Hello,

We supply instruments to marine laboratories and environment agencies. Many of them want to profile lakes and coastal water from a small boat or a beach, without a winch or a crew. Please design a torpedo-shaped micro AUV that one person can carry, launch and recover. We expect to build 100 a year.

It must work down to 300 m in salt and fresh water, run 10 hours at 3 knots and reach 6 knots. If power fails, it must rise with at least 80 g of lift. Ready to swim, it may weigh 12 kg, and it must fit a case measuring 1,250 x 230 x 230 mm inside.

The nose carries up to 2 kg of payload, weighed in air. That includes our CTD sensor, 196 x 64 mm and 75 mm high, whose flow cell needs clean water, and our downward-looking Doppler log, 66 mm across and 25 mm high. On the surface it needs a satellite fix, an 868 MHz link, wireless LAN and a visible light.

It gets rough handling. Allow for a 300 N snatch when it is lifted from the water by hand, 60 N sideways on a fin when it rolls over, and 150 N under the tail when it is set down. One hand must be able to make every drive dead, also when wet. It charges from 24 V within 12 hours, unopened. A worn motor must be changeable at a field base with hand tools.

Works cost should stay under €9,000, without the CTD and the Doppler log. Our works turns, mills, welds, cuts gears and sheet, and prints plastics. Our regular suppliers cast, forge, mould, extrude, spin, plate and paint, and make rubber parts, composites, cables and circuit boards.

Regards,
Head of Products

The designer's answer:

**Three megapascals and 48 cells**

At 300 m the water presses with 1,025 x 9.81 x 300 = 3.0 MPa. That and the battery set the hull.

Drag comes first. A 120 mm body has 0.0113 m² of frontal area. At 6 knots (3.09 m/s) and an assumed drag coefficient of 0.25 it takes about 14 N, and at 3 knots a quarter of that. Cruising then needs 3.5 x 1.54 = 5.4 W of thrust power, or some 15 W from the battery. I budget 60 W for everything: servos, computer, sensors, radios, head current and ageing cells. Ten hours make 600 Wh, which is 48 cells of 3.7 V and 3.4 Ah. The reserve is generous, but the vehicle needs weight low down anyway, and cells serve as ballast.

I put the cells in four groups of twelve, in rows of three, four and five with the short row lowest. The outermost cells reach 53.7 mm from the axis, so the bore must exceed 107.5 mm. A 100 mm hull of the same volume would need a tube 1.44 times as long, 757 mm instead of 526. The vehicle would grow to 1.35 m and miss the case. I settle on 120 mm.

The tube is aluminium 6061-T6 with a 3.7 mm wall. Even if it were endless, it would buckle only at 2E/(1-ν²) x (t/D)³ = 5.0 MPa, with D as the mean diameter. An acetal tube would need no anodising, but by the same formula it wants 8.7 mm of wall just to reach 3.0 MPa, and the remaining 102.6 mm bore doesn't take the cells. Titanium would work, but the price aim rules it out. The tube is turned inside and out, because its wall sets the vehicle's weight, and hard anodised.

The bulkhead and the tail cone each enter the tube on a spigot with two O-rings of 3 mm cord, squeezed 17%. Each end takes π/4 x 120² x 3.0 = 34 kN, which goes through a metal shoulder at about 48 MPa. Five M3 screws per end only hold the joint at the surface. They lie outboard of the rings, in a wider mouth, so no ring passes a hole edge.

**A wet nose**

A dry nose would need a pressure-proof opening round each sensor. I flood it instead. The barrel and cap see no pressure difference, so they can be ASA, which is hardly heavier than water, turned and milled from bar. The CTD lies in a window in the crown with its cell in the open flow. The Doppler log sits 2 mm inside the hull line below. Two wet connectors in the bulkhead serve them, and closed-cell foam fills most of the rest.

**A tail without a running seal**

A dry motor needs either a shaft seal turning at up to 4,500 rpm under 3.0 MPa, or a magnetic coupling with a pressure can. I buy a flooded brushless outrunner, which needs neither and suits the price. Only its cable enters the hull, potted in the motor mount, and two O-rings seal the mount's stem in the neck.

At 6 knots the propeller delivers 14 x 3.09 = 43 W. At 50% efficiency and 3,500 rpm that takes 0.24 N m, against 0.35 rated. At 470 rpm/V the motor then draws 0.24 x 470 / 9.55 = 12 A, and its controller bears 30 A.

Three fins control pitch, yaw and roll; a fourth would add a drive and a seal. Each has about 30 cm² of area, so at 6 knots and a lift coefficient of 1 it makes 15 N. At a 20 mm arm that is 0.3 N m, and the drive is rated for 0.48.

Handling is harder. The 60 N side load, 20 mm behind the shaft, twists it with 1.2 N m. A 1 N m servo directly on the shaft would give way, and its output would also have to steady the shaft. So I set the servo beside the shaft and gear it 20:30, which gives 1.42 N m peak and 265°/s. The 8 mm stainless shaft has its own bearings: an acetal bush in the cone and a reamed hole in the servo core. The side load strains it most where its head is milled flat to 4.5 mm: 60 x 44 = 2,640 N mm, or about 75 MPa, against a yield of 350.

The fins are sintered nylon, held by two screws each, so they come off without opening a seal. I intend the fin's socket to burst before the shaft bends; my estimate is 110 to 200 N near the tip, still to be tested. The guard ring, strut hub, propeller and servo core are also sintered. At 100 to 300 pieces a year, moulds for such shapes would eat into the price. Only the cell holders, 800 a year, get one.

**Upright and just afloat**

The cells' centre lies 20.2 mm below the axis. Their 2.26 kg lower the whole vehicle's mass centre by 2.26 x 20.2 / 10.5 = 4.3 mm; a centred pack would give that away. I estimate 5.0 mm between the centres of mass and buoyancy in all. That rights the vehicle with up to 10.5 x 9.81 x 0.005 = 0.52 N m, more than the propeller's rated torque.

Lift is a small difference between large weights, so it must be adjustable. Nine brass plates on the bulkhead and six brass discs in the rear cap are the user's trim. Seven plates and all the discs come off for fresh water. Brass strips on the chassis rails and a keel sawn to length take up each vehicle's own scatter at the works.

**One mast for hand, light and radio**

Antennas and lights want height and a non-metallic cover, and the hand wants a grip, so one clear printed resin mast does both. Over the 39 mm opening the 300 N snatch bends a bar some 22 mm deep and 10 wide: 300 x 39 / 4 / 807 = 3.6 MPa. Two aluminium studs carry about 150 N each into the tube. Their nuts pull flanges with face seals on to flat seats.

The holes are the tube's weak point, so the wall there is 4.2 mm, and 3.4 under the seats. With 53 MPa round the hull and 27 along it, the hole's edge sees 3 x 53 - 27 = 132 MPa. The one-sided seat adds bending, and I carry 160 MPa as an estimate against a yield of 240.

The start key is a shorting plug on the mast. Pulling it opens the main switch. Its comparator accepts under 60 ohms, and sea water across the open socket is 500 or more. The same socket takes the charger: 12 x 3.4 = 40.8 Ah at 4 A is 10.2 hours, plus the taper at the end.

**Closing it up**

The battery, boards and rails form one chassis on the bulkhead, built on the bench. It slides in from the front. The mast's leads run down one hollow stud to a plug just behind the bulkhead, with slack to mate it while the chassis is still 70 mm out. Once the front is screwed home, the tail's leads are plugged into the rear disc, again on slack. Then the tail closes, a vacuum shows whether the seals hold, and the vehicle is tested at 1.25 times its depth. Nose, propeller, guard and fins follow.

For a new motor, the guard and propeller come off and two cone-point screws under the neck are slackened. The motor, mount and strut hub then draw out as one cartridge with its own plug.

**Check against the request**

- Depth 300 m: the sums hold; the mast holes and seals are to be proved in the pressure test. Against salt water the hull is hard anodised and carries a zinc anode; how long that lasts is to be tested.
- 10 hours at 3 knots, and 6 knots: energy and torque suffice on paper; to be tested.
- Lift of 80 g: I estimate about 135 g in the sea and 100 g in fresh water, after retrimming; to be tested in a tank.
- Mass 12 kg: met as drawn, at 10 kg nominal and about 10.5 with cables, paint and foam. Not shown for the full payload: that makes about 11.5, and the longer tube which it needs adds up to 0.5, which leaves nothing spare. Tube length and mass must be worked out together.
- Case: met, at 1,120 x 205 x 195 mm with the fins hard over.
- Payload 2 kg: met for the CTD and log, which take half; missed for the rest, for want of lift. Anything more takes the place of foam and its lift, and the user's brass gives back only about 0.27 kg in water, most of which fresh water already claims. Before release for the full 2 kg the hull tube must be longer, within the 130 mm that the case and the 0.5 kg that the mass limit still allow. The model doesn't have this longer tube yet. All 130 mm would displace 1.5 kg of water and weigh about 0.5 kg, which leaves 1.0 kg of lift, no more than the other half of the payload may need; whether that suffices, and how far the battery must move aft to keep the vehicle level, are to be worked out.
- Snatch, 300 N: the stresses are low on paper; the printed mast and its bonds are to be tested.
- Fin, 60 N: met for the shaft. Under power the drive holds the load up to 1.42 / 60 = 24 mm behind the shaft; at the tip, about 42 mm behind, or with the key out, the fin turns the servo back. That and the socket are to be tested; if the servo's gears don't survive 60 x 0.042 x 20 / 30 = 1.7 N m, the drive needs a slipping clutch.
- Tail, 150 N: I estimate that it closes 1.0 of the 2.5 mm at the blade tips; to be tested.
- Radios and light: all fitted; range to be tested.
- Dead with one hand: the key's locking sleeve is unscrewed and the key pulled; to be tested, also with the socket wet.
- Charging in 12 hours: to be tested with the taper.
- Motor change: hand tools suffice; to be tried in the field.
- €9,000: not costed; works hours and suppliers' prices are to be added up before release. The aluminium hull, bought motor, sintered parts and single mould serve it.

Two weak spots remain. Gear play lets each fin move about 1°; if the vehicle then hunts about its course in trials, the gears must be cut with less play. The blind screw holes in the tail's spigot leave only 0.95 mm of metal under the drill point, so their depth must be checked on every piece.

design.py (build123d, millimetres) builds the pieces and their assembly, and ends with product, the parts list, where each made piece names the folder of its shop programs. Its other words: bodies: what moves as one, the first standing still; joins: how the copies of a body hold; joints: a tree, each at 0 in the pose drawn; couples: gears, screws, belts and cables; cables: drawn only; order: each copy with the way it comes from, and how far; show: about six seconds of the product at work; in_place: wound, tied or threaded where it sits; yearly: how many are made in a year; spec: the ratings, loads, sizes and flows of such a product; drives: what moves each axis; tools: tool points with their payload; balances: it walks, flies, swims or balances. Part 1 of 4:

FILE: design.py
"""CTD: a 1,120 mm micro AUV with a sealed aluminium body, a flooded sensor nose, three fins and one propeller.

Pieces and places are in the hull's frame: stations (x) run aft from the front end of the hull tube, heights and radii
count from the hull's axis, and angles round it from the top toward port. HULL lays that frame on the floor, nose toward -Y.
"""
import math

from build123d import *


# Hull tube and its two seals
HULL_R = 60
TUBE_L = 526
TUBE_BORE, TUBE_BAND = 112.6, (111.6, 135)  # turned inside and out, to 0.05 on the wall; under the mast a thicker band: its bore and its end
ANODISE = 0.03  # hard anodising covers every seal face and half of it grows outward, so fits are cut that much looser on the diameter
SEAL_BORE, SEAL_L, SEAL_LEAD = 113.6 + ANODISE, 28, 2  # H8 when coated, with a 15 degree lead-in
MOUTH_BORE, MOUTH_L = 114.8, 8  # the O-rings pass the screw holes untouched
SPIGOT_D, SPIGOT_L, STEP_D = 113.52 - ANODISE, 26, 114.6  # the step fills the mouth; silicone grease fills the gaps
BULKHEAD_BORE, TAIL_BORE = 93, 97
HULL_RING, HULL_CORD, GROOVE_D, GROOVE_W = 108, 3, 108.6, 4  # ISO 3601 piston groove, 17% squeeze
GROOVES = (10.5, 17)  # from the shoulder
SPIGOT_PCD, TAIL_PCD = 100, 103  # tapped holes in the spigots' end faces
PRY_ANGLES, PRY_W, PRY_CORNER, PRY_DEEP = (0, 180), 12, 3, 1.6  # notches in both shoulders: two flat blades lever the ends out of the tube
RIM_ANGLES = range(0, 360, 72)
RIM_EDGE = 5.5  # screws from the tube's ends
SUNK_D, SUNK_BY = 6.2, 0.1  # ISO 14581 M3 countersink, and how far the head lies under the skin
RIM_THREAD, RIM_DRILL = 6.3, 7.1  # depth in the spigots
CLEAR = {2: 2.2, 2.5: 2.7, 3: 3.4, 4: 4.5}  # clearance holes
TAP_DRILL = {2: 1.6, 3: 2.5, 4: 3.3}
INSERT_L = 5  # heat-set inserts
SET_D, SET_L, SET_TIP, SET_DRAW, VEE_ROOT = 4, 12, 1, 0.3, 0.5  # ISO 4027 cone points, set so far off a V-groove's middle that they draw a shoulder home

# Bulkhead
FLANGE_T = 4
WEB = (-2, 9)  # wet and dry face
NOSE_SPIGOT_D, NOSE_SPIGOT_BORE, NOSE_SPIGOT_END = 111.8, 100, -19
NOSE_SCREW_X = -12
SOCKET_THREAD, SOCKET_PITCH = 11.11, 1.27  # 7/16-20 UNF of the micro circular wet connectors
PORT_THREAD, PORT_PITCH = 10, 1  # M10 x 1
WET_SOCKETS = ((-26, -8), (26, -8))  # y, z
VACUUM_PORT, DEPTH_PORT = (0, -37), (0, 22)
BALLAST_HOLES = ((-35, -25), (35, -25))
ANODE, ANODE_D, ANODE_T = (0, 0), 24, 12  # on a bare seat
WEB_THREAD, WEB_DRILL = 6, 7.5  # blind holes for ballast and anode
END_THREAD, END_DRILL = 8, 10  # depth of the holes in the spigots' end faces

# Trim. One plate on the bulkhead and one disc in the rear cap about balance each other, and weigh 33 g in water together.
# As drawn it is set for sea water; seven plates and the six discs come off for fresh water. Plates or discs alone set the pitch.
BALLAST_R, BALLAST_CHORD, BALLAST_T, BALLAST_PLATES = 49, -13, 2, 9
BALLAST_NOTCH, VACUUM_NOTCH = 12.5, 13.5  # pass the plugs' sleeves, and a 17 mm socket spanner
BALLAST_STUD_L, BALLAST_STUD_IN = 32, 5.5
TRIM_D, TRIM_DISCS, TRIM_X, TRIM_HOLE = 27, 6, 13.5, 14.5  # the discs' seat from the cap's front; one screw serves for any number
# The works bring every vehicle to that setting: the keel makes up for the nose's foam, and strips on the chassis rails, near the
# centre of buoyancy, for the weight of the sealed body. Their number sets the lift, and sliding them along the rails sets the pitch.
KEEL_W, KEEL_T, KEEL_L, KEEL_SCREW_Y = 40, 8, 104, 10  # low in the nose; sawn to suit, with room for 132
STRIP_L, STRIP_W, STRIPS = 120, 12, 3  # on each rail, which takes none to five
STRIP_PITCH, STRIP_FIRST, STRIP_SEATS, STRIP_SEAT, STRIP_SLIDE = 30, 113, 6, 1, 5  # tapped holes in the rails, the one in use, and the shift in the slots

# Nose
NOSE_TIP, CAP_SEAM, CAP_SPIGOT_L, CAP_SCREW_X = -368, -257, 14, -250
BARREL_BORE = 112.2
BAY_X, BAY_Z, BAY_R, BAY_CORNER = (-105.7, -25), (-30, 41), 55.5, 10.5  # bay between the DVL's floor and the CTD's shelf
CAP_ROWS = (  # distance from the tip, half height, half width at the level crease; angle above that crease and radius of the chines
    (0.4, 1.2, 5, 3, 4.5), (2, 5, 11.5, 3, 11.1), (5, 10.5, 18, 3, 17.6), (10, 17.5, 25.5, 4, 25.1), (17, 25.5, 32.5, 12, 31.6), (26, 33.5, 39.5, 25, 38.3),
    (37, 41, 45.5, 35, 44.6), (50, 47.5, 50.7, 42, 50.1), (64, 52.7, 54.7, 47, 54.6), (79, 56.8, 57.5, 50, 57.5),
    (95, 59.3, 59.3, 50, 59.3), (103, 59.8, 59.8, 50, 59.8), (CAP_SEAM - NOSE_TIP, HULL_R, HULL_R, 50, HULL_R))
CAP_HOLLOW = ((15, 17), (37, 36), (69.7, 48.5))  # arc of the inside: distance from the tip, radius
DRAIN_D, DRAINS_X, VENT_X = 4, (-170, -22), -22  # drains under the barrel, and the vent in its crown
FOAM_D, FOAM_T, FOAM_SLICES, FOAM_SLOT, FOAM_FLOOR, FOAM_CORNER = 111.4, 44, 3, 66, 17, 9
FOAM_PLAY = 0.3
BAY_FOAM_T, BAY_FOAMS, BAY_FOAM_Y, BAY_FOAM_Z, BAY_FOAM_FOOT = 43, 2, 11, 5, -29  # each side of the CTD, over the wet plugs
CTD_X, CTD_W, CTD_CORNER, CTD_FLOOR = (-238, -42), 64, 8, 18
HUMP_X, HUMP_Z, HUMP_BORE, HUMP_BLEND = -103, 74, 13, 8  # conductivity cell in the hump
HUMP_MOUTH = (14, 40, 22)  # its bell mouths: start and end from the middle, and the diameter there
HUMP_ROWS = (  # height, front and rear from the cell, half width: it flares into the sensor's back
    (50, -54, 52, 31), (56, -49, 48, 27.5), (62, -40, 39, 24.5), (68, -32, 32, 23), (75, -26, 27, 21.6), (82, -20.5, 21.5, 19), (88, -14, 15, 14.2), (91.6, -7.5, 8.5, 8.3), (93, -2, 3, 2.5))
CTD_PORT_X, CTD_PROBE = -215, (-141, 2.5, 70)  # the temperature probe before the cell: station, diameter, top
CTD_PLAY = 0.4  # in its window
CTD_SCREWS, CARRIER_T = ((-15, 32), (15, 32)), 4
CTD_LUG_X, CTD_LUG_Z, WINDOW_END = -35.5, (49, 54), -29
CTD_GLAND = (-92, -4)
DVL_X, DVL_D, DVL_TOP, DVL_H, DVL_PCD, DVL_WELL = -68, 66, -33, 25, 50, 68
DVL_GLAND, DVL_GLAND_HOLE = (-86, 0), 26  # passes the DVL's plug

# Mast
MAST_ROWS = (  # height, front, widest place, rear, half width
    (55, 39.5, 112, 212, 14.6), (70, 40.3, 112, 211, 13.6), (84, 43.5, 112, 206, 12.2), (96, 49.7, 111, 188, 10.7),
    (106, 58.5, 110, 169, 9.4), (113, 68.5, 109, 152, 8), (118, 79, 108, 137, 6), (121, 90, 107, 123, 3.5), (122.2, 99, 106, 113, 1.3))
GRIP_X, GRIP_TOP = (60, 99), (85, 97.5)  # opening for the hand: its sides, and its highest point
KEY_X, KEY_Z, KEY_BOSS, MAST_TAIL = 170, 72.6, 22, (203, 85.2)
KEY_BUSH_D, KEY_BUSH_L, BOND = 18, 15, 0.2  # threaded bush of the key socket, and the gap for epoxy round bush and studs, which takes up the print's error
KEY_FAIRING = (42, 12)  # the boss runs out into the flanks: length, radius there
MAST_STUDS = ((51, 8, 73, 8, 10), (118, 14.5, 68.5, 12, 14))  # station, diameter in the mast, top, thread, bore of the O-ring
STUD_END, STUD_SEAT, STUD_PITCH, STUD_THREAD_L, STUD_PLAY = 45, 59.2, 1, 10, 0.5  # M8 x 1 and M12 x 1, nutted through clearance holes in spot faces
STUD_RIM, STUD_FLANGE_T, STUD_STRETCH = 6, 2.3, 0.2  # the flange over its ring's bore; the face seal hugs its groove's inner wall
STUD_KEYS, STUD_KEY_W, STUD_KEY_DEEP = (2.5, 6), 1.5, 0.8  # grooves in stud and mast, from the stud's top; the epoxy in them is a key
STUD_BORE, STUD_CUP = 7, (10, 7)  # way for the leads, and the cup that they are potted in
SADDLE_Z, SADDLE_W = 53, 22  # square washers that fit the bore and give the nuts a flat seat
MAST_GAP = 0.2  # under the mast, for the paint: only the studs' flanges bear on the tube
FACE_CORD, FACE_GROOVE_W, FACE_GROOVE_DEEP = 1.5, 2, 1.15  # face seals
MAST_BOARD, MAST_BOARD_Z, MAST_COAX, MAST_WELL_W = (16, 34), 77.5, (-4, 3.4), 8.2  # the coaxial socket from the board's middle
WHIP_D, WHIP_BORE = 2.7, 3
HELIX_X, HELIX_D, HELIX_Z = 142, 8, (78, 106)
MAST_PLUG_Z, MAST_PLUG_HEAD = (60.5, 68), (11, 2.5)
BOARD_T = 1.6

# Tail cone: a convex arc, a straight flank and a concave arc down to the neck
TAIL_L, NECK_R, TAIL_ARC, TAIL_ANGLE = 138, 21, 160, 22.5
NECK_X = TUBE_L + TAIL_L
NECK_BORE, NECK_MOUTH, NECK_MOUTH_L, NECK_WALL, NECK_SEAT_D = 16, 18, 8, 18, 34  # the stem's O-rings pass the screw holes untouched
NECK_SCREW_X, NECK_ANGLES = 4, (160, 200)  # under the neck, from its end
CORE_BORE = 76  # pilots the servo core
TAIL_HOLLOW = (  # from the shoulder, radius
    (-2, TAIL_BORE / 2), (8, 55.8), (17, 55.8), (32, 53.3), (45, 50), (45, CORE_BORE / 2), (76, CORE_BORE / 2), (115, 22), (TAIL_L - NECK_WALL, NECK_SEAT_D / 2))
POCKET_R, POCKET_W, POCKET_SPAN, POCKET_END = 47, 20, 68, 54.5  # room for the servos between the fins' seats
DOWEL_D, DOWEL_L, DOWEL_R, DOWEL_IN = 3, 22, 16, 4  # clocks the thruster
CORE_DOWEL_L, CORE_DOWEL_Y = 8, 8  # clocks the servo core, beside its upper screw

# Fins and their drives
FIN_X, FIN_ANGLES, FIN_GAP, FIN_RANGE = 581, (0, 120, 240), 1.5, 30
FIN_ROWS = (  # leading edge and trailing edge (from the shaft, from the hull's axis), thickness
    ((-37, 53), (33.4, 30), 10), ((-32.5, 60), (33.7, 38.5), 10), ((-24, 72.5), (34.5, 53.5), 9.6), ((-12, 84.3), (37, 68), 8.2),
    ((3, 94.3), (41, 81.5), 6.3), ((20, 102), (46.2, 93.5), 4.4), ((33, 105.3), (48.6, 100.3), 3), ((42, 106.2), (48, 104.3), 1.8))
FIN_SCREW_X, FIN_SCREW_R, FIN_SCREW_Y = 7, 58, 4.5
FIN_PLAY, FIN_PAD_W, BLADE_SINK = 0.25, 7, 3.8  # the socket's play, closed by a pad under each screw; countersinks keep the heads off the blade
BLADE_D, BLADE_T, BLADE_R, BLADE_RUNOUT = 21, 4.5, (54.5, 66.5), 3.5  # flat head of the fin shaft; the fin's socket bursts before the shaft bends
SHAFT_D, SHAFT_PLAY, COLLAR_D = 8, 0.04, 11
DRIVE_D, DRIVE_FLAT, DRIVE_R, CROSS_SCREW_R = 7, 2.75, (18.5, 30.5), 25  # flatted seat of the gear: its cross hole passes the seal untouched
JOURNAL_D, SHAFT_END_R = 5, 9  # the inner bearing, in the servo core
BUSH_D, BUSH_TIGHT, BUSH_L, BUSH_FLANGE, BUSH_SEAT_R, BUSH_SEAT_D = 11, 0.07, 4, (12.5, 1), 47.5, 13  # the shaft's collar keeps the bush in
X_RING, GLAND_L, LAND_D = 1.78, 2.4, 8.3  # the land backs the seal and stays clear of the shaft
FLAT_R, FLAT_W, FLAT_CORNER, FLAT_END = 38.8, 18, 10.5, 69.5  # flats inside the cone, which stop the gears when a fin is pulled
WASHER, END_PLAY = (8.2, 12, 0.5), 0.3  # PTFE under the collar, where the water pushes
MODULE, LEADER_TEETH, FOLLOWER_TEETH, GEAR_W, BACKLASH = 0.8, 20, 30, 4, 0.1
GEAR_HUB_D, GEAR_SOCKET = 13, 3  # the follower's hub stands in a socket of the core
KEEPER, KEEPER_GAP = (3.2, 18, 1), 0.5  # a washer on the leader, which keeps the follower in that socket and in mesh
GEAR_CENTRES, MESH_ANGLE = MODULE * (LEADER_TEETH + FOLLOWER_TEETH) / 2, 48  # each servo lies beside its shaft's plane, and leaves a way to the cross screw
SERVO_L, SERVO_W, SERVO_NOSE, SERVO_DOWN, SERVO_UP, SERVO_LEAD = 35, 15, 8, 19.4, 7.3, 16  # mini servo, about its ears and output
EAR_R, EAR_L, EAR_T, SERVO_COLLAR, SPLINE_D, SPLINE_L, SPLINE_FOOT = 23, 6, 2, 2.5, 5.9, 4, 0.3  # 25-tooth spline
EAR_HOLES = (SERVO_NOSE + EAR_L / 2, SERVO_NOSE - SERVO_L - EAR_L / 2)
CORE_WALL, CORE_PLAY, CORE_WAY, CORE_FOOT_T, CORE_LEG_W, CORE_ARM = 2, 0.2, 11, 5, 8, (90, 6)  # the pilot arms: from the feet, and how long
PLATE_X = TUBE_L - SPIGOT_L  # the face that the core's feet lie on

# Thruster
STRUT_HUB_L, STRUT_ANGLES = 15, range(0, 360, 90)
STRUT_ROWS = ((19, -1.5, 15, 8), (42, 22.5, 36.5, 7))  # radius, leading and trailing edge from the neck, thickness
MOUNT_D, MOUNT_T, BOSS_D, BOSS_TIGHT, STEM_PLAY, STEM_BORE = 39, 4, 21, 0.08, 0.05 + 2 * ANODISE, 6.6  # the boss is the stem's shoulder on the neck
STEM_GROOVES, STEM_RING, STEM_GROOVE_D, STEM_VEE = (10.5, 14), 13.5, 13.6, 1.5  # from the neck's end
CUP_D, CUP_L, CUP_RING, CUP_GLAND, FILL_D, FILL_Z = 11.5, 20, (6, 3), 3.4, 2.5, -4  # the motor's lead is potted over an O-ring, through two holes in the boss
MOTOR_SUNK, BOSS_RELIEF = 0.35, 18.5  # screw heads under the face that lies on the strut hub, and the groove that clears their countersinks
MOTOR_X = NECK_X + STRUT_HUB_L + MOUNT_T
MOTOR_L, MOTOR_D, MOTOR_PCD, ROTOR_PCD, ROTOR_PILOT = 35, 35, 28, 19, 10
MOTOR_LEAD, LEAD_D, LEAD_BARED = 48, 6.4, (4.6, 4, 12)  # between two depths in the cup its cores are bared and blocked with solder
BULLET_D, BULLET_L, BULLET_IN = 13, 14, 5  # the motor's plug and socket, which pass the neck
RING_L, RING_R, RING_PAD_R, RING_SEAT_R, RING_THROAT_R, RING_SCREW_X, FOOT_END = 46, 47, 49, 43, 40.5, 7.5, 13
PROP_D, PROP_HUB_D, PROP_PITCH, PROP_BLADES, PROP_X, PROP_END_T = 76, 40, 70, 3, 25, 3
PROP_ROWS = ((15, 25, 3.6), (22, 28, 3.2), (30, 28, 2.5), (40, 21, 1.8))  # radius, chord, thickness
REAR_CAP_X, REAR_CAP_L = 39.5, 29.5  # from the ring's front
VANE_ANGLES, VANE_L, VANE_T = range(45, 360, 90), 6.5, 2.6  # carry the rear cap

# Chassis and battery
PLATE_T, DISC_D, DISC_TOP, ROOM_D = 6, 111.2, 32, 110.4  # the discs run in the tube; all else keeps within the room
DISC_WINDOW, WINDOW_FLOORS, WINDOW_TOP = 54, {"front": 4, "middle": 4, "rear": -24}, 40  # ways for the cables
RAIL, RAIL_Y, RAIL_Z, RAIL_L = 8, 38, 12, 442
RAIL_X = SPIGOT_L + PLATE_T
CELL_D, CELL_L, CELL_CAP, CELL_PITCH, CELL_LOW, GROUPS, STRAP_T = 18.4, 65, 1, 19.6, -40, 4, 0.2  # 18650, four in series, twelve in parallel
CELLS = [((k - (n - 1) / 2) * CELL_PITCH, CELL_LOW + row * CELL_PITCH * math.cos(math.radians(30))) for row, n in enumerate((3, 4, 5)) for k in range(n)]
GROUP_L = CELL_L + 2 * STRAP_T
PAD_T, PAD_GAP, PAD_HOLE, INSULATOR_HOLE, SHEET_MARGIN = 2, 1.6, 11, 9, 9.3  # foam pads, squeezed to the gap, are all that presses on the cells
COMB_T, HOLDER_L, DRAFT = 7, (CELL_L - CELL_CAP) / 2, 0.6
STRAP_MARGIN, TONGUE_D, TONGUE_SLOT, FUSE_NECK, WELD_SLIT = 7, 7.2, 1, (1, 3.5), 0.5  # each cell is welded to a slit tongue, whose neck melts at about 45 A
TAB_W, TAB_Y = 16, 9  # the tabs stand to starboard and to port in turn, so that a driver passes one joint on its way to the next
LINK_W, LINK_H, LINK_Z, LINK_SCREW_Y, LINK_EAR_Y, LINK_HOLE = 28, 8, 10, 4, 11, 2.8  # copper links, bolted between the tabs; their ears take leads and fuses
COVER_L, COVER_WALL, COVER_PLAY, COVER_FOOT = 13, 1.5, 0.2, 5.6  # a cap over each joint, captive on the two nuts that it holds
TAP_FUSE, TAP_FUSE_LEAD = (2.8, 7.1), (0.64, 2.5)  # a fuse at the start of each balancing tap: diameter and length of its body, and of its cropped lead
RETURN, RETURN_D = (50.5, 1), 3.2  # the minus lead comes aft in two halves, one each side, whose field cancels the cells' at the compass
TIE_ANGLES, DISC_ANGLES, TIE_L, TIE_IN, TIE_TUBE = (116, 244), (45, 315), 296, 7, (4.5, 6)  # the tubes take the tie rods' pull
MID_DISC_X = RAIL_X + GROUPS * (GROUP_L + PAD_GAP) + PAD_GAP
REAR_DISC_X = RAIL_X + RAIL_L
STANDOFF_L, HANGER_L, TRAY_POST_L, BOARD_W, BOARD_EDGE = 5, 20, 10, 86, 5
BOARD_Z = RAIL_Z + RAIL / 2 + STANDOFF_L
POWER_Z = RAIL_Z - RAIL / 2 - HANGER_L - BOARD_T  # the heavy board and the tray hang low, under the rails
BOARDS = {"radio": (72, 70, BOARD_Z), "control": (150, 125, BOARD_Z), "power": (335, 110, POWER_Z)}  # station of the front edge, length, underside
BOARD_SCREWS = {name: (start + BOARD_EDGE, start + length - BOARD_EDGE) for name, (start, length, _) in BOARDS.items()}
COMPUTER_X, COMPUTER_HOLES = 178, [(x, y) for x in (-11.5, 11.5) for y in (-29, 29)]  # Raspberry Pi Zero pattern, 23 x 58
TRAY_X, TRAY_L, TRAY_T = 335, 115, 2
TRAY_Z = POWER_Z - TRAY_POST_L - TRAY_T
UNITS = {  # under the tray: middle, size
    "protection": ((364, 0), (54, 46, 9)), "esc": ((423, -17), (50, 26, 9)), "charger": ((423, 17), (50, 26, 12))}
DESICCANT, DESICCANT_D, DESICCANT_L, LEAK_PROBE = (35, 26.5), 20, 45, (0, -50)
BRIDGE_X, BRIDGE_W = 46, 18  # carries the mast's socket, face up, just behind the bulkhead
DSUB_Z, DSUB_FLANGE, DSUB_HOLES, JACK_L = -37.5, (53, 12.5, 0.8), 47.04, 6  # the tail's and the mast's connectors, D-subs of shell size B (IEC 60807-3)
DSUB_BODY, DSUB_NOSE, DSUB_BACK, DSUB_HOOD = (41.3, 10.7), (38.4, 7.9), 4.5, 9

UP, DOWN = (Align.CENTER, Align.CENTER, Align.MIN), (Align.CENTER, Align.CENTER, Align.MAX)
sin, cos, tan = (lambda a, f=f: f(math.radians(a)) for f in (math.sin, math.cos, math.tan))


# Places and features that many pieces share

def polar(r, angle):
    """y and z of a point at this radius and angle round the hull's axis."""
    return -r * sin(angle), r * cos(angle)


def radial(x, angle, r):
    """A place whose +Z points out of the hull."""
    return Pos(x, 0, 0) * Rot(angle, 0, 0) * Pos(0, 0, r)


def fore(x, y=0, z=0):
    """A place whose +Z points to the nose."""
    return Pos(x, y, z) * Rot(0, -90, 0)


def aft(x, y=0, z=0):
    """A place whose +Z points to the tail."""
    return Pos(x, y, z) * Rot(0, 90, 0)


def outline(corners, plane=Plane.XY):
    """A closed sketch. A corner is a point; a pair of points is an arc through the first to the second."""
    with BuildSketch(plane) as sketch:
        with BuildLine():
            here = corners[0]
            for corner in corners[1:]:
                if isinstance(corner[0], tuple):
                    ThreePointArc(here, *corner)
                    here = corner[1]
                else:
                    Line(here, corner)
                    here = corner
            if math.dist(here, corners[0]) > 1e-6:
                Line(here, corners[0])
        make_face()
    return sketch.sketch


def half_section(corners):
    """The half section of a piece that is round about Z, from (radius, z) corners."""
    return outline(corners, Plane.XZ)


def blind_hole(d, depth):
    """A drilled hole along -Z with its 118 degree point."""
    Cylinder(d / 2, depth, align=DOWN, mode=Mode.SUBTRACT)
    with Locations((0, 0, -depth)):
        Cone(0, d / 2, d / 2 / tan(59), align=DOWN, mode=Mode.SUBTRACT)


def tapped_hole(d, thread, drilled):
    Cylinder(d / 2, thread, align=DOWN, mode=Mode.SUBTRACT)
    blind_hole(TAP_DRILL[d], drilled)


def sunk_hole(depth, over=SUNK_BY):
    """Clearance hole and seat for a countersunk M3 whose head's top lies at the place."""
    with Locations((0, 0, over)):
        CounterSinkHole(CLEAR[3] / 2, SUNK_D / 2 + over, depth + over, 90)


def ring(bore, d, z0, z1):
    """The half section of a plain ring about Z."""
    return half_section([(bore / 2, z0), (d / 2, z0), (d / 2, z1), (bore / 2, z1)])


def round_about_x(corners):
    """The half section of a piece that is round about X, from (x, radius) corners."""
    return outline(corners)


def foil_face(side):
    """A symmetric foil along X through the points of one side, from behind its nose at the origin to its blunt trailing edge."""
    points = [*reversed(side), (0, 0), *[(x, -y) for x, y in side]]
    steps = [0.055, 0.13, 0.26, 0.42, 0.62, 0.81, 1]
    skin = Edge.make_spline([Vector(p) for p in points], parameters=[*(-t for t in reversed(steps)), 0, *steps])
    return Face(Wire([skin, Edge.make_line(skin @ 1, skin @ 0)]))


def foil(chord, thick, edge, widest=0.38, fullness=(0.36, 0.65, 0.91, 1, 0.88, 0.52, 0)):
    places = [widest * u for u in (0.06, 0.22, 0.55, 1)] + [widest + (1 - widest) * u for u in (0.33, 0.67, 1)]
    return foil_face([(u * chord, (h * thick + (1 - h) * edge * (u > widest)) / 2) for u, h in zip(places, fullness)])


# The sealed body

def spigot_step():
    """(distance from the shoulder, radius) of the step that fills the tube's mouth."""
    return [(0, STEP_D / 2), (MOUTH_L - (STEP_D - SPIGOT_D) / 2, STEP_D / 2), (MOUTH_L, SPIGOT_D / 2)]


def spigot_profile(way):
    """Outside of a hull spigot, from its shoulder at x = 0 to its end, along +X or -X."""
    r, root = SPIGOT_D / 2, GROOVE_D / 2
    grooves = [p for x in GROOVES for p in ((x, r), (x, root), (x + GROOVE_W, root), (x + GROOVE_W, r))]
    return [(way * x, radius) for x, radius in (*spigot_step(), *grooves, (SPIGOT_L - 1, r), (SPIGOT_L, r - 1))]


def tube_bore_profile(bore):
    """Inside of one end of the tube, as far as the bore that follows: (depth, radius)."""
    r, mouth = SEAL_BORE / 2, MOUTH_BORE / 2
    return [(0, mouth + SEAL_LEAD * tan(15)), (SEAL_LEAD, mouth), (MOUTH_L, mouth), (MOUTH_L + (mouth - r) / tan(15), r), (SEAL_L, r), (SEAL_L + 1.5, bore / 2)]


BAND_END = [(TUBE_BAND[1], TUBE_BAND[0] / 2), (TUBE_BAND[1] + 2, TUBE_BORE / 2)]


def make_hull_tube():
    front, rear = tube_bore_profile(TUBE_BAND[0]), [(TUBE_L - x, r) for x, r in reversed(tube_bore_profile(TUBE_BORE))]
    with BuildPart() as tube:
        revolve(round_about_x([(0, HULL_R), *front, *BAND_END, *rear, (TUBE_L, HULL_R)]), Axis.X)
        with Locations(*[radial(x, a, HULL_R - SUNK_BY) for x in (RIM_EDGE, TUBE_L - RIM_EDGE) for a in RIM_ANGLES]):
            sunk_hole(6)
        for x, _, _, thread, ring_bore in MAST_STUDS:
            with Locations((x, 0, STUD_SEAT)):
                Cylinder((ring_bore + STUD_RIM) / 2 + STUD_PLAY, 3, align=UP, mode=Mode.SUBTRACT)
                Cylinder((thread + STUD_PLAY) / 2, 8, align=DOWN, mode=Mode.SUBTRACT)
    return tube.part


PRY_R = STEP_D / 2 + 0.2 + PRY_CORNER  # middle of a notch's round ends


def pry_notches():
    """In a shoulder at x = 0."""
    with BuildSketch(Plane.YZ) as notches:
        with Locations(*[Pos(*polar(PRY_R, a)) * Rot(0, 0, a) for a in PRY_ANGLES]):
            SlotOverall(PRY_W, 2 * PRY_CORNER)
    return notches.sketch


def bulkhead_profile():
    front, r = NOSE_SPIGOT_END, NOSE_SPIGOT_D / 2
    wet = [(WEB[0], 0), (WEB[0], NOSE_SPIGOT_BORE / 2), (front, NOSE_SPIGOT_BORE / 2), (front, r - 1), (front + 1, r), (-FLANGE_T, r), (-FLANGE_T, HULL_R)]
    dry = [(0, HULL_R), *spigot_profile(1), (SPIGOT_L, BULKHEAD_BORE / 2), (WEB[1], BULKHEAD_BORE / 2), (WEB[1], 0)]
    return wet + dry


def make_bulkhead():
    with BuildPart() as bulkhead:
        revolve(round_about_x(bulkhead_profile()), Axis.X)
        with Locations(*[radial(RIM_EDGE, a, STEP_D / 2) for a in RIM_ANGLES]):
            tapped_hole(3, RIM_THREAD, RIM_DRILL)  # blind, outboard of the O-rings
        with Locations(*[radial(NOSE_SCREW_X, a, HULL_R) for a in RIM_ANGLES]):
            Cylinder(3 / 2, 12, align=DOWN, mode=Mode.SUBTRACT)  # M3
        with Locations(*[fore(WEB[0], *p) for p in WET_SOCKETS]):
            Cylinder(SOCKET_THREAD / 2, WEB[1] - WEB[0], align=DOWN, mode=Mode.SUBTRACT)
        with Locations(fore(WEB[0], *VACUUM_PORT), fore(WEB[0], *DEPTH_PORT)):
            Cylinder(PORT_THREAD / 2, WEB[1] - WEB[0], align=DOWN, mode=Mode.SUBTRACT)
        with Locations(*[fore(WEB[0], *p) for p in (*BALLAST_HOLES, ANODE)]):
            tapped_hole(4, WEB_THREAD, WEB_DRILL)
        extrude(pry_notches(), -PRY_DEEP, mode=Mode.SUBTRACT)
        with Locations(*[aft(SPIGOT_L, *polar(SPIGOT_PCD / 2, a)) for a in TIE_ANGLES + DISC_ANGLES]):
            tapped_hole(4, END_THREAD, END_DRILL)
    return bulkhead.part


def tail_curve(lift=0):
    """Outside of the tail cone from its shoulder, or a curve that much higher; also the radius of the concave arc."""
    x1, r1 = TAIL_ARC * sin(TAIL_ANGLE), HULL_R - TAIL_ARC * (1 - cos(TAIL_ANGLE))
    hollow = ((TAIL_L - x1) * tan(TAIL_ANGLE) - (r1 - NECK_R)) / (sin(TAIL_ANGLE) * tan(TAIL_ANGLE) - 1 + cos(TAIL_ANGLE))
    convex = lambda a: (TAIL_ARC * sin(a), HULL_R - TAIL_ARC * (1 - cos(a)) + lift)
    concave = lambda a: (TAIL_L - hollow * sin(a), NECK_R + hollow * (1 - cos(a)) + lift)
    return [convex(0), (convex(TAIL_ANGLE / 2), convex(TAIL_ANGLE)), concave(TAIL_ANGLE), (concave(TAIL_ANGLE / 2), concave(0))], hollow


SERVO_X, SERVO_Y = FIN_X - GEAR_CENTRES * cos(MESH_ANGLE), GEAR_CENTRES * sin(MESH_ANGLE)
on_tail_pcd = lambda y: (y, math.sqrt((TAIL_PCD / 2) ** 2 - y ** 2))
CORE_SCREWS = [Rot(a, 0, 0) * fore(0, *on_tail_pcd(SERVO_Y)) for a in FIN_ANGLES]  # about the end of the tail's spigot
CORE_DOWEL = fore(0, *on_tail_pcd(CORE_DOWEL_Y))
NECK_LEAD = 1.5


def neck_bore_profile():
    """(depth from the neck's end, radius)."""
    mouth, r = NECK_MOUTH / 2, NECK_BORE / 2
    return [(0, mouth + 0.3), (0.3, mouth), (NECK_MOUTH_L, mouth), (NECK_MOUTH_L, r + NECK_LEAD * tan(20)), (NECK_MOUTH_L + NECK_LEAD, r), (NECK_WALL, r)]


def dowel_hole():
    Cylinder(DOWEL_D / 2, DOWEL_IN, align=DOWN, mode=Mode.SUBTRACT)
    blind_hole(DOWEL_D - 0.2, DOWEL_IN + 0.5)


def make_tail_cone():
    neck = [(TAIL_L - depth, r) for depth, r in neck_bore_profile()]
    mouth = [(0.5 - SPIGOT_L, TAIL_BORE / 2), (-SPIGOT_L, TAIL_BORE / 2 + 0.5)]
    with BuildPart() as cone:
        revolve(round_about_x([*tail_curve()[0], *neck, *reversed(TAIL_HOLLOW), *mouth, *reversed(spigot_profile(-1))]), Axis.X)
        with BuildSketch(Plane.YZ.offset(FLAT_END)):
            with PolarLocations(FLAT_R - FLAT_CORNER, len(FIN_ANGLES), 90):
                SlotCenterToCenter(FLAT_W, 2 * FLAT_CORNER, rotation=90)
        extrude(amount=-30, mode=Mode.SUBTRACT)
        with BuildSketch(Plane.YZ.offset(POCKET_END)):
            for a in FIN_ANGLES:
                SlotArc(Edge.make_circle(POCKET_R - POCKET_W / 2, start_angle=-POCKET_SPAN / 2, end_angle=POCKET_SPAN / 2), POCKET_W, rotation=a - 90)
        extrude(amount=-20, mode=Mode.SUBTRACT)
        with Locations(*[radial(FIN_X - TUBE_L, a, BUSH_SEAT_R) for a in FIN_ANGLES]):
            Cylinder(BUSH_SEAT_D / 2, 8, align=UP, mode=Mode.SUBTRACT)
            Cylinder(BUSH_D / 2, BUSH_L + GLAND_L, align=DOWN, mode=Mode.SUBTRACT)
            Cylinder(LAND_D / 2, 12, align=DOWN, mode=Mode.SUBTRACT)
            Cone(BUSH_D / 2, BUSH_D / 2 + 0.3, 0.3, align=DOWN, mode=Mode.SUBTRACT)  # lead-in for ring and bush
        with Locations(*[radial(-RIM_EDGE, a, STEP_D / 2) for a in RIM_ANGLES]):
            tapped_hole(3, RIM_THREAD, RIM_DRILL)
        with Locations(*[Pos(-SPIGOT_L, 0, 0) * place for place in CORE_SCREWS]):
            tapped_hole(3, END_THREAD, END_DRILL)
        with Locations(aft(TAIL_L, 0, DOWEL_R), Pos(-SPIGOT_L, 0, 0) * CORE_DOWEL):
            dowel_hole()
        with Locations(*[radial(TAIL_L - NECK_SCREW_X, a, 0) for a in NECK_ANGLES]):
            Cylinder(SET_D / 2, NECK_R + 1, align=UP, mode=Mode.SUBTRACT)  # M4
        extrude(pry_notches(), PRY_DEEP, mode=Mode.SUBTRACT)
    return cone.part


# The flooded nose

def bay_outline():
    """Seen from the tail: X is the hull's y, and Y is up."""
    with BuildSketch() as bay:
        Circle(BAY_R)
        with Locations((0, sum(BAY_Z) / 2)):
            Rectangle(2 * HULL_R, BAY_Z[1] - BAY_Z[0], mode=Mode.INTERSECT)
        fillet(bay.vertices().filter_by(lambda v: abs(v.Y) > 1), BAY_CORNER)
    return bay.sketch


def window_outline(end):
    with BuildSketch() as window:
        with Locations(((CTD_X[0] - CTD_PLAY + end) / 2, 0)):
            RectangleRounded(end - CTD_X[0] + CTD_PLAY, CTD_W + 2 * CTD_PLAY, CTD_CORNER)
    return window.sketch


WINDOW_STEPS = ((WINDOW_END, CTD_LUG_Z[0]), (CTD_X[1] + CTD_PLAY, BAY_Z[1] - 0.5))  # end and floor
DVL_SCREWS = [(DVL_X + DVL_PCD / 2 * cos(a), DVL_PCD / 2 * sin(a)) for a in range(45, 360, 90)]


def make_nose_barrel():
    bore = BARREL_BORE / 2
    inside = [(CAP_SEAM, bore + 0.6), (CAP_SEAM + 1, bore), (BAY_X[0], bore), (BAY_X[0], 0), (BAY_X[1], 0), (BAY_X[1], bore), (-FLANGE_T - 1, bore), (-FLANGE_T, bore + 0.6)]
    with BuildPart() as barrel:
        revolve(round_about_x([(CAP_SEAM, HULL_R), *inside, (-FLANGE_T, HULL_R)]), Axis.X)
        extrude(Plane.YZ.offset(BAY_X[0]) * bay_outline(), BAY_X[1] - BAY_X[0], mode=Mode.SUBTRACT)
        for end, floor in WINDOW_STEPS:
            extrude(Pos(0, 0, floor) * window_outline(end), HULL_R, mode=Mode.SUBTRACT)
        with Locations((DVL_X, 0, DVL_TOP)):
            Cylinder(DVL_WELL / 2, HULL_R, align=DOWN, mode=Mode.SUBTRACT)
        with Locations(*[(*p, DVL_TOP) for p in DVL_SCREWS]):
            Cylinder(CLEAR[3] / 2, 4, align=UP, mode=Mode.SUBTRACT)
        with Locations((*DVL_GLAND, DVL_TOP)):
            Cylinder(DVL_GLAND_HOLE / 2, 4, align=UP, mode=Mode.SUBTRACT)
        with Locations((CTD_LUG_X, 0, CTD_LUG_Z[0])):
            Cylinder(2, INSERT_L + 4, align=DOWN, mode=Mode.SUBTRACT)  # heat-set insert
        with Locations(*[radial(x, a, HULL_R - SUNK_BY) for x in (NOSE_SCREW_X, CAP_SCREW_X) for a in RIM_ANGLES]):
            sunk_hole(5)
        with Locations(*[(x, 0, -HULL_R) for x in DRAINS_X], (VENT_X, 0, HULL_R)):
            Cylinder(DRAIN_D / 2, 10, mode=Mode.SUBTRACT)
    return barrel.part


def cap_section(h, w, angle, r):
    """A crown and two flanks above the level crease, and the same below."""
    y, z, flank = r * cos(angle), r * sin(angle), w if h == w else HULL_R
    with BuildLine():
        arcs = [arc.edge() for side in (1, -1) for arc in (
            RadiusArc((side * w, 0), (side * y, side * z), -flank),
            ThreePointArc((side * y, side * z), (0, side * h), (-side * y, side * z)),
            RadiusArc((-side * y, side * z), (-side * w, 0), -flank))]
    return Face(Wire(arcs))


def cap_skin():
    with BuildPart() as skin:
        loft([Plane.YZ.offset(NOSE_TIP + d) * cap_section(*sizes) for d, *sizes in CAP_ROWS])
    return skin.part


CAP_END = CAP_SEAM + CAP_SPIGOT_L


def make_nose_cap():
    r, bore = NOSE_SPIGOT_D / 2, NOSE_SPIGOT_BORE / 2
    start, middle, shoulder = [(NOSE_TIP + d, radius) for d, radius in CAP_HOLLOW]
    with BuildPart() as cap:
        add(cap_skin())
        revolve(round_about_x([(CAP_SEAM, 0), (CAP_SEAM, r), (CAP_END - 1, r), (CAP_END, r - 1), (CAP_END, 0)]), Axis.X)
        revolve(round_about_x([(start[0], 0), start, (middle, shoulder), (shoulder[0], bore), (CAP_END - 1, bore), (CAP_END, bore + 0.6), (CAP_END, 0)]), Axis.X, mode=Mode.SUBTRACT)
        with Locations(*[radial(CAP_SCREW_X, a, r) for a in RIM_ANGLES]):
            Cylinder(2, 8, align=DOWN, mode=Mode.SUBTRACT)  # heat-set inserts
    return cap.part


def make_ctd():
    with BuildPart() as ctd:
        with BuildSketch(Plane.XY.offset(CTD_FLOOR)):
            with Locations((sum(CTD_X) / 2, 0)):
                RectangleRounded(CTD_X[1] - CTD_X[0], CTD_W, CTD_CORNER)
        extrude(amount=HULL_R)
        fillet(ctd.edges().group_by(Axis.Z)[0], CTD_CORNER - 1)
        revolve(round_about_x([(CAP_SEAM, 0), (CAP_SEAM, HULL_R), (0, HULL_R), (0, 0)]), Axis.X, mode=Mode.INTERSECT)
        for z, front, rear, half_w in HUMP_ROWS:
            with BuildSketch(Plane.XY.offset(z)):
                with Locations((HUMP_X + (front + rear) / 2, 0)):
                    Ellipse((rear - front) / 2 + 0.01, half_w)
        loft()
        fillet(ctd.edges(Select.NEW), HUMP_BLEND)
        (start, end, mouth), bore = HUMP_MOUTH, HUMP_BORE / 2
        bell = ((start + end) / 2, bore + (mouth / 2 - bore) / 4)
        cell = [(-end, 0), (-end, mouth / 2), ((-bell[0], bell[1]), (-start, bore)), (start, bore), (bell, (end, mouth / 2)), (end, 0)]
        revolve(Pos(HUMP_X, 0, HUMP_Z) * round_about_x(cell), Axis((HUMP_X, 0, HUMP_Z), (1, 0, 0)), mode=Mode.SUBTRACT)
        with Locations((CTD_PROBE[0], 0, CTD_PROBE[2])):
            Cylinder(CTD_PROBE[1] / 2, CTD_PROBE[2] - HULL_R + 1, align=DOWN)
        with Locations((CTD_PORT_X, 0, HULL_R - 3)):
            Cylinder(7, 4, align=UP, mode=Mode.SUBTRACT)  # pressure port
        with BuildSketch(Plane.XY.offset(CTD_LUG_Z[0])):
            with Locations((CTD_LUG_X - 4, 0)):
                SlotCenterToCenter(8, 10)
        extrude(amount=CTD_LUG_Z[1] - CTD_LUG_Z[0])
        with Locations((CTD_LUG_X, 0, CTD_LUG_Z[1] - SUNK_BY)):
            sunk_hole(6)
        with Locations(*[fore(CTD_X[0], *p) for p in CTD_SCREWS]):
            Cylinder(3 / 2, 9, align=DOWN, mode=Mode.SUBTRACT)
        with Locations((*CTD_GLAND, CTD_FLOOR)):
            Cylinder(5, 4, align=DOWN)  # cable gland
    return ctd.part


def make_ctd_port():
    with BuildPart() as port:
        Cylinder(7, 2.2, align=UP)
        with Locations((0, 0, 2.2)):
            with PolarLocations(3.5, 6):
                Cylinder(1, 1.5, align=DOWN, mode=Mode.SUBTRACT)
    return port.part


DVL_BEAM = 22.5
DVL_HEADS = [Pos(0, 0, -DVL_H) * Rot(0, 0, a) * Pos(7, 0, 0) * Rot(0, 180 - DVL_BEAM, 0) * Pos(-14.5, 0, 0) for a in range(45, 360, 90)]


def make_dvl():
    r = DVL_D / 2
    with BuildPart() as dvl:
        revolve(half_section([(0, 0), (r - 1, 0), (r, -1), (r, (r - 7) * tan(DVL_BEAM) - DVL_H), (7, -DVL_H), (0, -DVL_H)]), Axis.Z)
        with Locations(*[head * Pos(0, 0, -2.5) for head in DVL_HEADS]):
            Cylinder(10.5, 5, align=UP, mode=Mode.SUBTRACT)
        with PolarLocations(DVL_PCD / 2, 4, 45):
            Cylinder(3 / 2, 7, align=DOWN, mode=Mode.SUBTRACT)
        with Locations((DVL_GLAND[0] - DVL_X, DVL_GLAND[1], 0)):
            Cylinder(4.5, 4, align=UP)  # cable gland
    return dvl.part


def make_dvl_transducer():
    with BuildPart() as head:
        Cylinder(10.5, 1.2, align=UP)
    return head.part


# Mast and start key

def grip_outline(grow, y):
    """The opening for the hand, grown toward the mast's flanks so that its edges are round."""
    (front, rear), (top_x, top) = GRIP_X, GRIP_TOP
    with BuildSketch(Plane.XZ.offset(y)) as sketch:
        with BuildLine():
            side = grow * 0.55
            arch = Spline((front - side, 68), (front + 7.5 - 0.7 * grow, 88.5 + 0.6 * grow), (top_x, top + grow), (rear + 0.7 * grow, 82 + 0.6 * grow), tangents=((0, 1), (0, -1)))
            Polyline(arch @ 1, (rear + 0.7 * grow, 50), (front - side, 50), arch @ 0)
        make_face()
    return sketch.sketch


def make_mast():
    main_x = MAST_STUDS[1][0]
    with BuildPart() as mast:
        loft([Pos(front, 0, z) * foil(rear - front, 2 * w, 1.6, (widest - front) / (rear - front), (0.47, 0.69, 0.88, 1, 0.8, 0.42, 0)) for z, front, widest, rear, w in MAST_ROWS])
        loft([grip_outline(grow, y) for y, grow in ((-16, 19), (-8, 6), (0, 0), (8, 6), (16, 19))], mode=Mode.SUBTRACT)
        extrude(outline([(KEY_X, 50), (KEY_X, MAST_TAIL[1]), (MAST_TAIL[0], MAST_TAIL[1]), (MAST_TAIL[0], 100), (220, 100), (220, 50)], Plane.XZ), 20, both=True, mode=Mode.SUBTRACT)
        with Locations(aft(KEY_X, 0, KEY_Z)):
            Cone(KEY_FAIRING[1], KEY_BOSS / 2, KEY_FAIRING[0], align=DOWN)
        with Locations(aft(0)):
            Cylinder(HULL_R + MAST_GAP, 220, align=UP, mode=Mode.SUBTRACT)
        for x, d, top, _, ring_bore in MAST_STUDS:
            with Locations((x, 0, STUD_SEAT - 1)):
                Cylinder(d / 2 + BOND, top + BOND + 1 - STUD_SEAT, align=UP, mode=Mode.SUBTRACT)
                Cylinder((ring_bore + STUD_RIM) / 2 + BOND, STUD_FLANGE_T + BOND + 1, align=UP, mode=Mode.SUBTRACT)
            with Locations(*[(x, 0, top - depth) for depth in STUD_KEYS]):
                Cylinder(d / 2 + STUD_KEY_DEEP, STUD_KEY_W, mode=Mode.SUBTRACT)
        with BuildSketch(Plane.XY.offset(STUD_SEAT)):  # well of the board, with a slot for its edges
            with Locations((main_x, 0)):
                RectangleRounded(MAST_BOARD[0] - 1.6, MAST_WELL_W, 2)
                Rectangle(MAST_BOARD[0] + 0.6, BOARD_T + 0.3)
        extrude(amount=MAST_BOARD_Z + MAST_BOARD[1] - STUD_SEAT, mode=Mode.SUBTRACT)
        with Locations((HELIX_X, 0, 55)):
            Cylinder(HELIX_D / 2, HELIX_Z[1] - 55, align=UP, mode=Mode.SUBTRACT)
            Cylinder(MAST_PLUG_HEAD[0] / 2 + 0.2, MAST_PLUG_Z[0] + MAST_PLUG_HEAD[1] - 55, align=UP, mode=Mode.SUBTRACT)
        with Locations(aft(KEY_X, 0, KEY_Z)):
            Cylinder(KEY_BUSH_D / 2 + BOND, KEY_BUSH_L, align=DOWN, mode=Mode.SUBTRACT)
            Cylinder(3.5, KEY_X - main_x, align=DOWN, mode=Mode.SUBTRACT)  # way for the key's and the antenna's leads
        sweep(Plane(WHIP_WAY @ 0, z_dir=WHIP_WAY % 0) * Face(Wire.make_circle(WHIP_BORE / 2)), WHIP_WAY, mode=Mode.SUBTRACT)
    return mast.part


WHIP_WAY = Edge.make_spline(  # for the UHF whip: from behind the board down the handle
    [Vector(p) for p in ((MAST_STUDS[1][0] - 5, 2.3, 108), (93, 1, 109.5), (72, 0, 104), (57, 0, 90), (MAST_STUDS[0][0], 0, MAST_STUDS[0][2] - 1))], [Vector(-1, 0, 0.15), Vector(0, 0, -1)])
WHIP = WHIP_WAY.trim(0.08, 0.96)


def make_uhf_whip():
    with BuildPart() as whip:
        sweep(Plane(WHIP @ 0, z_dir=WHIP % 0) * Face(Wire.make_circle(WHIP_D / 2)), WHIP)
    return whip.part


SOCKET_HEX, SOCKET_BODY, SLEEVE_D, SLEEVE_L, KEY_L = (19, 7.5), (16, 22), 24, 42, 120  # from the hexagon's outer face
SOCKET_RING = 12.5


def port_fitting(flats, high, thread, length, ring_bore):
    """Hexagon, threaded stem and O-ring groove of a fitting that seals on z = 0."""
    Cylinder(0.575 * flats, high, align=UP)
    revolve(half_section([(flats / 2, high), (flats * 0.6, high), (flats * 0.6, high - flats * 0.06)]), Axis.Z, mode=Mode.SUBTRACT)
    extrude(Face(Wire.make_polygon([(flats / 2 / cos(30) * cos(a), flats / 2 / cos(30) * sin(a)) for a in range(0, 360, 60)])), high, mode=Mode.INTERSECT)
    revolve(half_section([(0, 0), (thread / 2, 0), (thread / 2, 0.6 - length), (thread / 2 - 0.6, -length), (0, -length)]), Axis.Z)
    revolve(ring(ring_bore, ring_bore + 2 * FACE_GROOVE_W, 0, FACE_GROOVE_DEEP), Axis.Z, mode=Mode.SUBTRACT)


def make_wet_socket():
    with BuildPart() as socket:
        port_fitting(*SOCKET_HEX, SOCKET_THREAD, 13, SOCKET_RING)
    return socket.part


def make_socket_insert():
    with BuildPart() as body:
        Cylinder(SOCKET_BODY[0] / 2, SOCKET_BODY[1], align=UP)
        chamfer(body.edges().group_by(Axis.Z)[-1], 0.8)
        with Locations((0, 0, SOCKET_BODY[1])):
            with PolarLocations(3.6, 4):
                Cylinder(1, 11, align=DOWN, mode=Mode.SUBTRACT)
    return body.part


def plug(length):
    """A moulded wet plug with four pins; z = 0 is the socket's hexagon."""
    face = SOCKET_BODY[1]
    with BuildPart() as body:
        revolve(half_section([(0, face), (9.5, face), (9.5, SLEEVE_L - 6), (8.5, SLEEVE_L - 6), (8.5, SLEEVE_L + 1), (7.6, SLEEVE_L + 11), (7, SLEEVE_L + 11),
                              (5.75, SLEEVE_L + 18), (5.75, length - 0.6), (5.15, length), (0, length)]), Axis.Z)
        with Locations((0, 0, face)):
            with PolarLocations(3.6, 4):
                Cylinder(1, 10, align=DOWN)
    return body.part


def make_start_key():
    return plug(KEY_L)


def make_wet_plug():
    return plug(SLEEVE_L + 20)

def make_locking_sleeve():
    r, thread = SLEEVE_D / 2, SOCKET_BODY[0] / 2
    with BuildPart() as sleeve:
        revolve(half_section([(thread, 0.5), (r - 1, 0.5), (r - 0.5, 1), (r - 0.5, 23), (r, 23), (r, SLEEVE_L - 0.6), (r - 0.6, SLEEVE_L), (8.7, SLEEVE_L),
                              (8.7, SLEEVE_L - 6), (9.7, SLEEVE_L - 6), (9.7, 14), (thread, 14)]), Axis.Z)
        with Locations((0, 0, 23)):
            with PolarLocations(r + 0.4, 18):
                Cylinder(0.85, SLEEVE_L, align=UP, mode=Mode.SUBTRACT)  # flutes
    return sleeve.part


# Fins

def make_fin():
    """Origin on the hull's axis, under the shaft; Z runs out along the shaft."""
    sections = []
    for nose, tail, thick in FIN_ROWS:
        way = Vector(tail[0] - nose[0], 0, tail[1] - nose[1])
        sections.append(Plane((nose[0], 0, nose[1]), way, way.cross(Vector(0, 1, 0))) * foil(way.length, thick, 1))
    with BuildPart() as fin:
        loft(sections)
        root = [*tail_curve(FIN_GAP)[0], (TAIL_L, 0), (0, 0)]
        extrude(outline(root, Plane.XZ.shift_origin((TUBE_L - FIN_X, 0, 0))), 10, both=True, mode=Mode.SUBTRACT)
        with BuildSketch(Plane.XY.offset(BLADE_R[1])):
            Rectangle(BLADE_D + 2 * FIN_PLAY, BLADE_T + 2 * FIN_PLAY)
            with Locations(*[(side * (BLADE_D / 2 + FIN_PLAY), side * (BLADE_T / 2 + FIN_PLAY)) for side in (-1, 1)]):
                Rectangle(2 * FIN_PAD_W, 2 * FIN_PLAY, mode=Mode.SUBTRACT)  # each screw clamps its pad on to the blade
        extrude(amount=-25, mode=Mode.SUBTRACT)
        with Locations((0, 0, BLADE_R[0] - BLADE_RUNOUT + 0.2)):
            Cylinder(COLLAR_D / 2 + 0.2, 10, align=DOWN, mode=Mode.SUBTRACT)
        with Locations(*FIN_SCREWS):
            sunk_hole(FIN_SCREW_Y, 0)
    return fin.part


FIN_SCREWS = [Pos(side * FIN_SCREW_X, side * FIN_SCREW_Y, FIN_SCREW_R) * Rot(-side * 90, 0, 0) for side in (-1, 1)]


# Thruster

def make_strut_hub():
    """Origin on the neck's end face."""
    ring_x, foot_r = STRUT_HUB_L + MOUNT_T, RING_SEAT_R - 0.15
    with BuildPart() as hub:
        loft([Pos(front, 0, r) * foil(rear - front, thick, 2.5, 0.42, (0.4, 0.7, 0.93, 1, 0.92, 0.62, 0)) for r, front, rear, thick in STRUT_ROWS])
        with Locations((ring_x + (FOOT_END + 2) / 2, 0, foot_r - INSERT_L - 1)):
            Box(FOOT_END - 2, 8, INSERT_L + 2, align=UP)
        strut = hub.part
        for angle in STRUT_ANGLES[1:]:
            add(strut.rotate(Axis.X, angle))
        revolve(round_about_x([(0, 0), (0, NECK_R - 0.2), (STRUT_HUB_L, PROP_HUB_D / 2), (STRUT_HUB_L, 0)]), Axis.X)
        with Locations(aft(0)):
            Cylinder(foot_r, ring_x + FOOT_END, align=UP, mode=Mode.INTERSECT)
            Cylinder(BOSS_D / 2, STRUT_HUB_L, align=UP, mode=Mode.SUBTRACT)
        with Locations(aft(STRUT_HUB_L)):
            Cone(BOSS_D / 2, BOSS_D / 2 + 0.6, 0.6, align=DOWN, mode=Mode.SUBTRACT)
            Cylinder(PROP_HUB_D / 2, MOUNT_T, align=UP, mode=Mode.SUBTRACT)
        with Locations(aft(0, 0, DOWEL_R)):
            Cylinder(DOWEL_D / 2 + 0.15, STRUT_HUB_L, align=UP, mode=Mode.SUBTRACT)
        with Locations(*[radial(ring_x + RING_SCREW_X, a, foot_r) for a in STRUT_ANGLES]):
            Cylinder(2, INSERT_L + 1, align=DOWN, mode=Mode.SUBTRACT)  # heat-set inserts
    return hub.part


def make_guard_ring():
    """Ring, skid, vanes and rear cap. Origin on the axis, in the ring's front face."""
    r, well = PROP_HUB_D / 2, TRIM_D / 2 + 0.3
    with BuildPart() as guard:
        with BuildSketch(Plane.YZ):
            with PolarLocations(RING_PAD_R - 2, 3, 0, 270):
                Rectangle(4, 11)
        extrude(amount=21)  # screw pads
        revolve(round_about_x([(17, RING_PAD_R), (21, RING_R - 1), (21, RING_PAD_R + 1), (17, RING_PAD_R + 1)]), Axis.X, mode=Mode.SUBTRACT)
        with BuildSketch(Plane.XY.offset(-RING_PAD_R)):
            with Locations((RING_L / 2 - 1, 0)):
                RectangleRounded(RING_L - 2, 20, 6)
        extrude(amount=7, taper=-35)  # skid
        with Locations(aft(0)):
            Cylinder(RING_PAD_R + 2, RING_L, align=UP, mode=Mode.INTERSECT)
        revolve(round_about_x([(0, 0), (0, RING_R - 1), (1, RING_R), (19, RING_R), (19.5, RING_R - 0.6), (RING_L - 1, RING_R - 1), (RING_L, RING_R - 2), (RING_L, 0)]), Axis.X)
        throat = [(FOOT_END, RING_SEAT_R), (FOOT_END, RING_SEAT_R - 1.5), (FOOT_END + 5, RING_THROAT_R), (RING_L - 9, RING_THROAT_R), (RING_L, RING_SEAT_R)]
        revolve(round_about_x([(-5, 0), (-5, RING_SEAT_R + 1), (0, RING_SEAT_R + 1), (1, RING_SEAT_R), *throat, (RING_L + 5, RING_SEAT_R), (RING_L + 5, 0)]), Axis.X, mode=Mode.SUBTRACT)
        with Locations(*[radial(RING_SCREW_X, a, RING_PAD_R - SUNK_BY) for a in STRUT_ANGLES]):
            sunk_hole(8)
        for angle in VANE_ANGLES:
            extrude(radial(REAR_CAP_X, angle, well + 1) * foil(VANE_L, VANE_T, 1.2), RING_SEAT_R - well - 0.5)
        cap = [(0, well), (0, r), (1.5, r), ((14, 15.4), (REAR_CAP_L - 0.6, 1.8)), (REAR_CAP_L, 0), (TRIM_X, 0), (TRIM_X, well)]
        revolve(Pos(REAR_CAP_X, 0, 0) * round_about_x(cap), Axis.X)  # with a well for the trim discs
        with Locations(fore(REAR_CAP_X + TRIM_X)):
            Cylinder(2, INSERT_L + 1, align=DOWN, mode=Mode.SUBTRACT)  # heat-set insert
            Cylinder(CLEAR[3] / 2, TRIM_HOLE, align=DOWN, mode=Mode.SUBTRACT)
    return guard.part


PROP_SCREWS = [Pos(side * ROTOR_PCD / 2, 0, MOTOR_L + PROP_END_T - SUNK_BY) for side in (-1, 1)]


def make_propeller():
    """Origin on the motor's mounting face; Z runs aft."""
    sections = []
    for r, chord, thick in PROP_ROWS:
        way = Vector(0, -2 * math.pi * r, PROP_PITCH).normalized()  # along the helix, from leading to trailing edge
        sections.append(Plane(Vector(r, 0, PROP_X) - way * chord / 2, way, (1, 0, 0)) * foil(chord, thick, 0.9))
    with BuildPart() as propeller:
        blade = loft(sections)
        for k in range(1, PROP_BLADES):
            add(blade.rotate(Axis.Z, k * 360 / PROP_BLADES))
        Cylinder(PROP_D / 2, 2 * MOTOR_L, align=UP, mode=Mode.INTERSECT)
        with Locations((0, 0, 2)):
            Cylinder(PROP_HUB_D / 2, MOTOR_L + PROP_END_T - 2, align=UP)
        revolve(half_section([(0, 0), (MOTOR_D / 2 + 1, 0), (MOTOR_D / 2 + 1, 2), (MOTOR_D / 2 + 0.25, 7), (MOTOR_D / 2 + 0.25, MOTOR_L), (0, MOTOR_L)]), Axis.Z, mode=Mode.SUBTRACT)
        with Locations((0, 0, MOTOR_L)):
            Cylinder(ROTOR_PILOT / 2 + 0.15, PROP_END_T, align=UP, mode=Mode.SUBTRACT)
            with PolarLocations(ROTOR_PCD / 2 + 2, 2, 60):
                Cylinder(1.25, PROP_END_T, align=UP, mode=Mode.SUBTRACT)  # let the water through the motor
            with PolarLocations(ROTOR_PCD / 2 + 2, 2, 120):
                Cylinder(1.25, PROP_END_T, align=UP, mode=Mode.SUBTRACT)
        with Locations(*PROP_SCREWS):
            sunk_hole(PROP_END_T)
    return propeller.part


def make_trim_disc():
    with BuildPart() as disc:
        Cylinder(TRIM_D / 2, BALLAST_T, align=UP)
        Hole(CLEAR[3] / 2)
    return disc.part


STEM_L = STRUT_HUB_L + NECK_WALL
STEM_VEE_X = NECK_SCREW_X - SET_DRAW  # from the neck's end


def mount_profile():
    """Outside of the motor mount without its grooves, from the stem's end to the motor's face; z = 0 is the flange's front face."""
    r, step, boss = (NECK_BORE - STEM_PLAY) / 2, (NECK_MOUTH - STEM_PLAY) / 2, (BOSS_D + BOSS_TIGHT) / 2
    start = -STRUT_HUB_L - NECK_MOUTH_L + 0.5
    return [(r - 0.5, -STEM_L), (r, 0.5 - STEM_L), (r, start), (step - 0.3, start), (step, start + 0.3), (step, -STRUT_HUB_L),
            (boss - 0.3, -STRUT_HUB_L), (boss, 0.6 - STRUT_HUB_L), (boss, 0), (MOUNT_D / 2, 0), (MOUNT_D / 2, MOUNT_T)]


def vee_groove(apex, z):
    """The half section of a 90 degree groove for a cone point, with a round root."""
    side = VEE_ROOT * sin(45)
    return half_section([(apex + side, z + side), ((apex + 2 * side - VEE_ROOT, z), (apex + side, z - side)), (apex + 2, z - 2), (apex + 2, z + 2)])


MOTOR_SCREWS = [(MOTOR_PCD / 2 * cos(a), MOTOR_PCD / 2 * sin(a)) for a in range(45, 360, 90)]


FILL_HOLES = [Pos(0, 0, FILL_Z) * Rot(side * 90, 0, 0) for side in (-1, 1)]


def make_motor_mount():
    floor = MOUNT_T - CUP_L
    with BuildPart() as mount:
        revolve(half_section([*mount_profile(), (CUP_D / 2 + 0.5, MOUNT_T), (CUP_D / 2, MOUNT_T - 0.5), (CUP_D / 2, floor), (STEM_BORE / 2, floor), (STEM_BORE / 2, -STEM_L)]), Axis.Z)
        for depth in STEM_GROOVES:
            revolve(ring(STEM_GROOVE_D, NECK_MOUTH, -STRUT_HUB_L - depth - FACE_GROOVE_W, -STRUT_HUB_L - depth), Axis.Z, mode=Mode.SUBTRACT)
        revolve(ring(BOSS_RELIEF, MOUNT_D, -FACE_GROOVE_W, 0), Axis.Z, mode=Mode.SUBTRACT)
        revolve(vee_groove(NECK_MOUTH / 2 - STEM_VEE, -STRUT_HUB_L - STEM_VEE_X), Axis.Z, mode=Mode.SUBTRACT)
        with Locations(*FILL_HOLES):
            Cylinder(FILL_D / 2, BOSS_D, align=UP, mode=Mode.SUBTRACT)
        with Locations(*[Pos(*p, MOTOR_SUNK) * Rot(180, 0, 0) for p in MOTOR_SCREWS]):
            sunk_hole(MOUNT_T, MOTOR_SUNK)
        with Locations((-DOWEL_R, 0, 0)):
            Cylinder(DOWEL_D / 2 + 0.05, MOUNT_T, align=UP, mode=Mode.SUBTRACT)
    return mount.part


# The flooded motor, with its origin on its mounting face and Z aft

def make_motor_base():
    with BuildPart() as base:
        revolve(half_section([(0, 0), (17, 0), (17, 6), (6, 6), (6, 28), (4, 28), (4, 4), (0, 4)]), Axis.Z)
        with Locations(*MOTOR_SCREWS):
            Cylinder(3 / 2, 6, align=UP, mode=Mode.SUBTRACT)
    return base.part


def make_motor_stator():
    with BuildPart() as stator:
        revolve(ring(12, 28, 8, 27), Axis.Z)
        with Locations((0, 0, 17.5)):
            with PolarLocations(12, 12):
                Box(5, 1, 20, mode=Mode.SUBTRACT)  # between the coils
    return stator.part
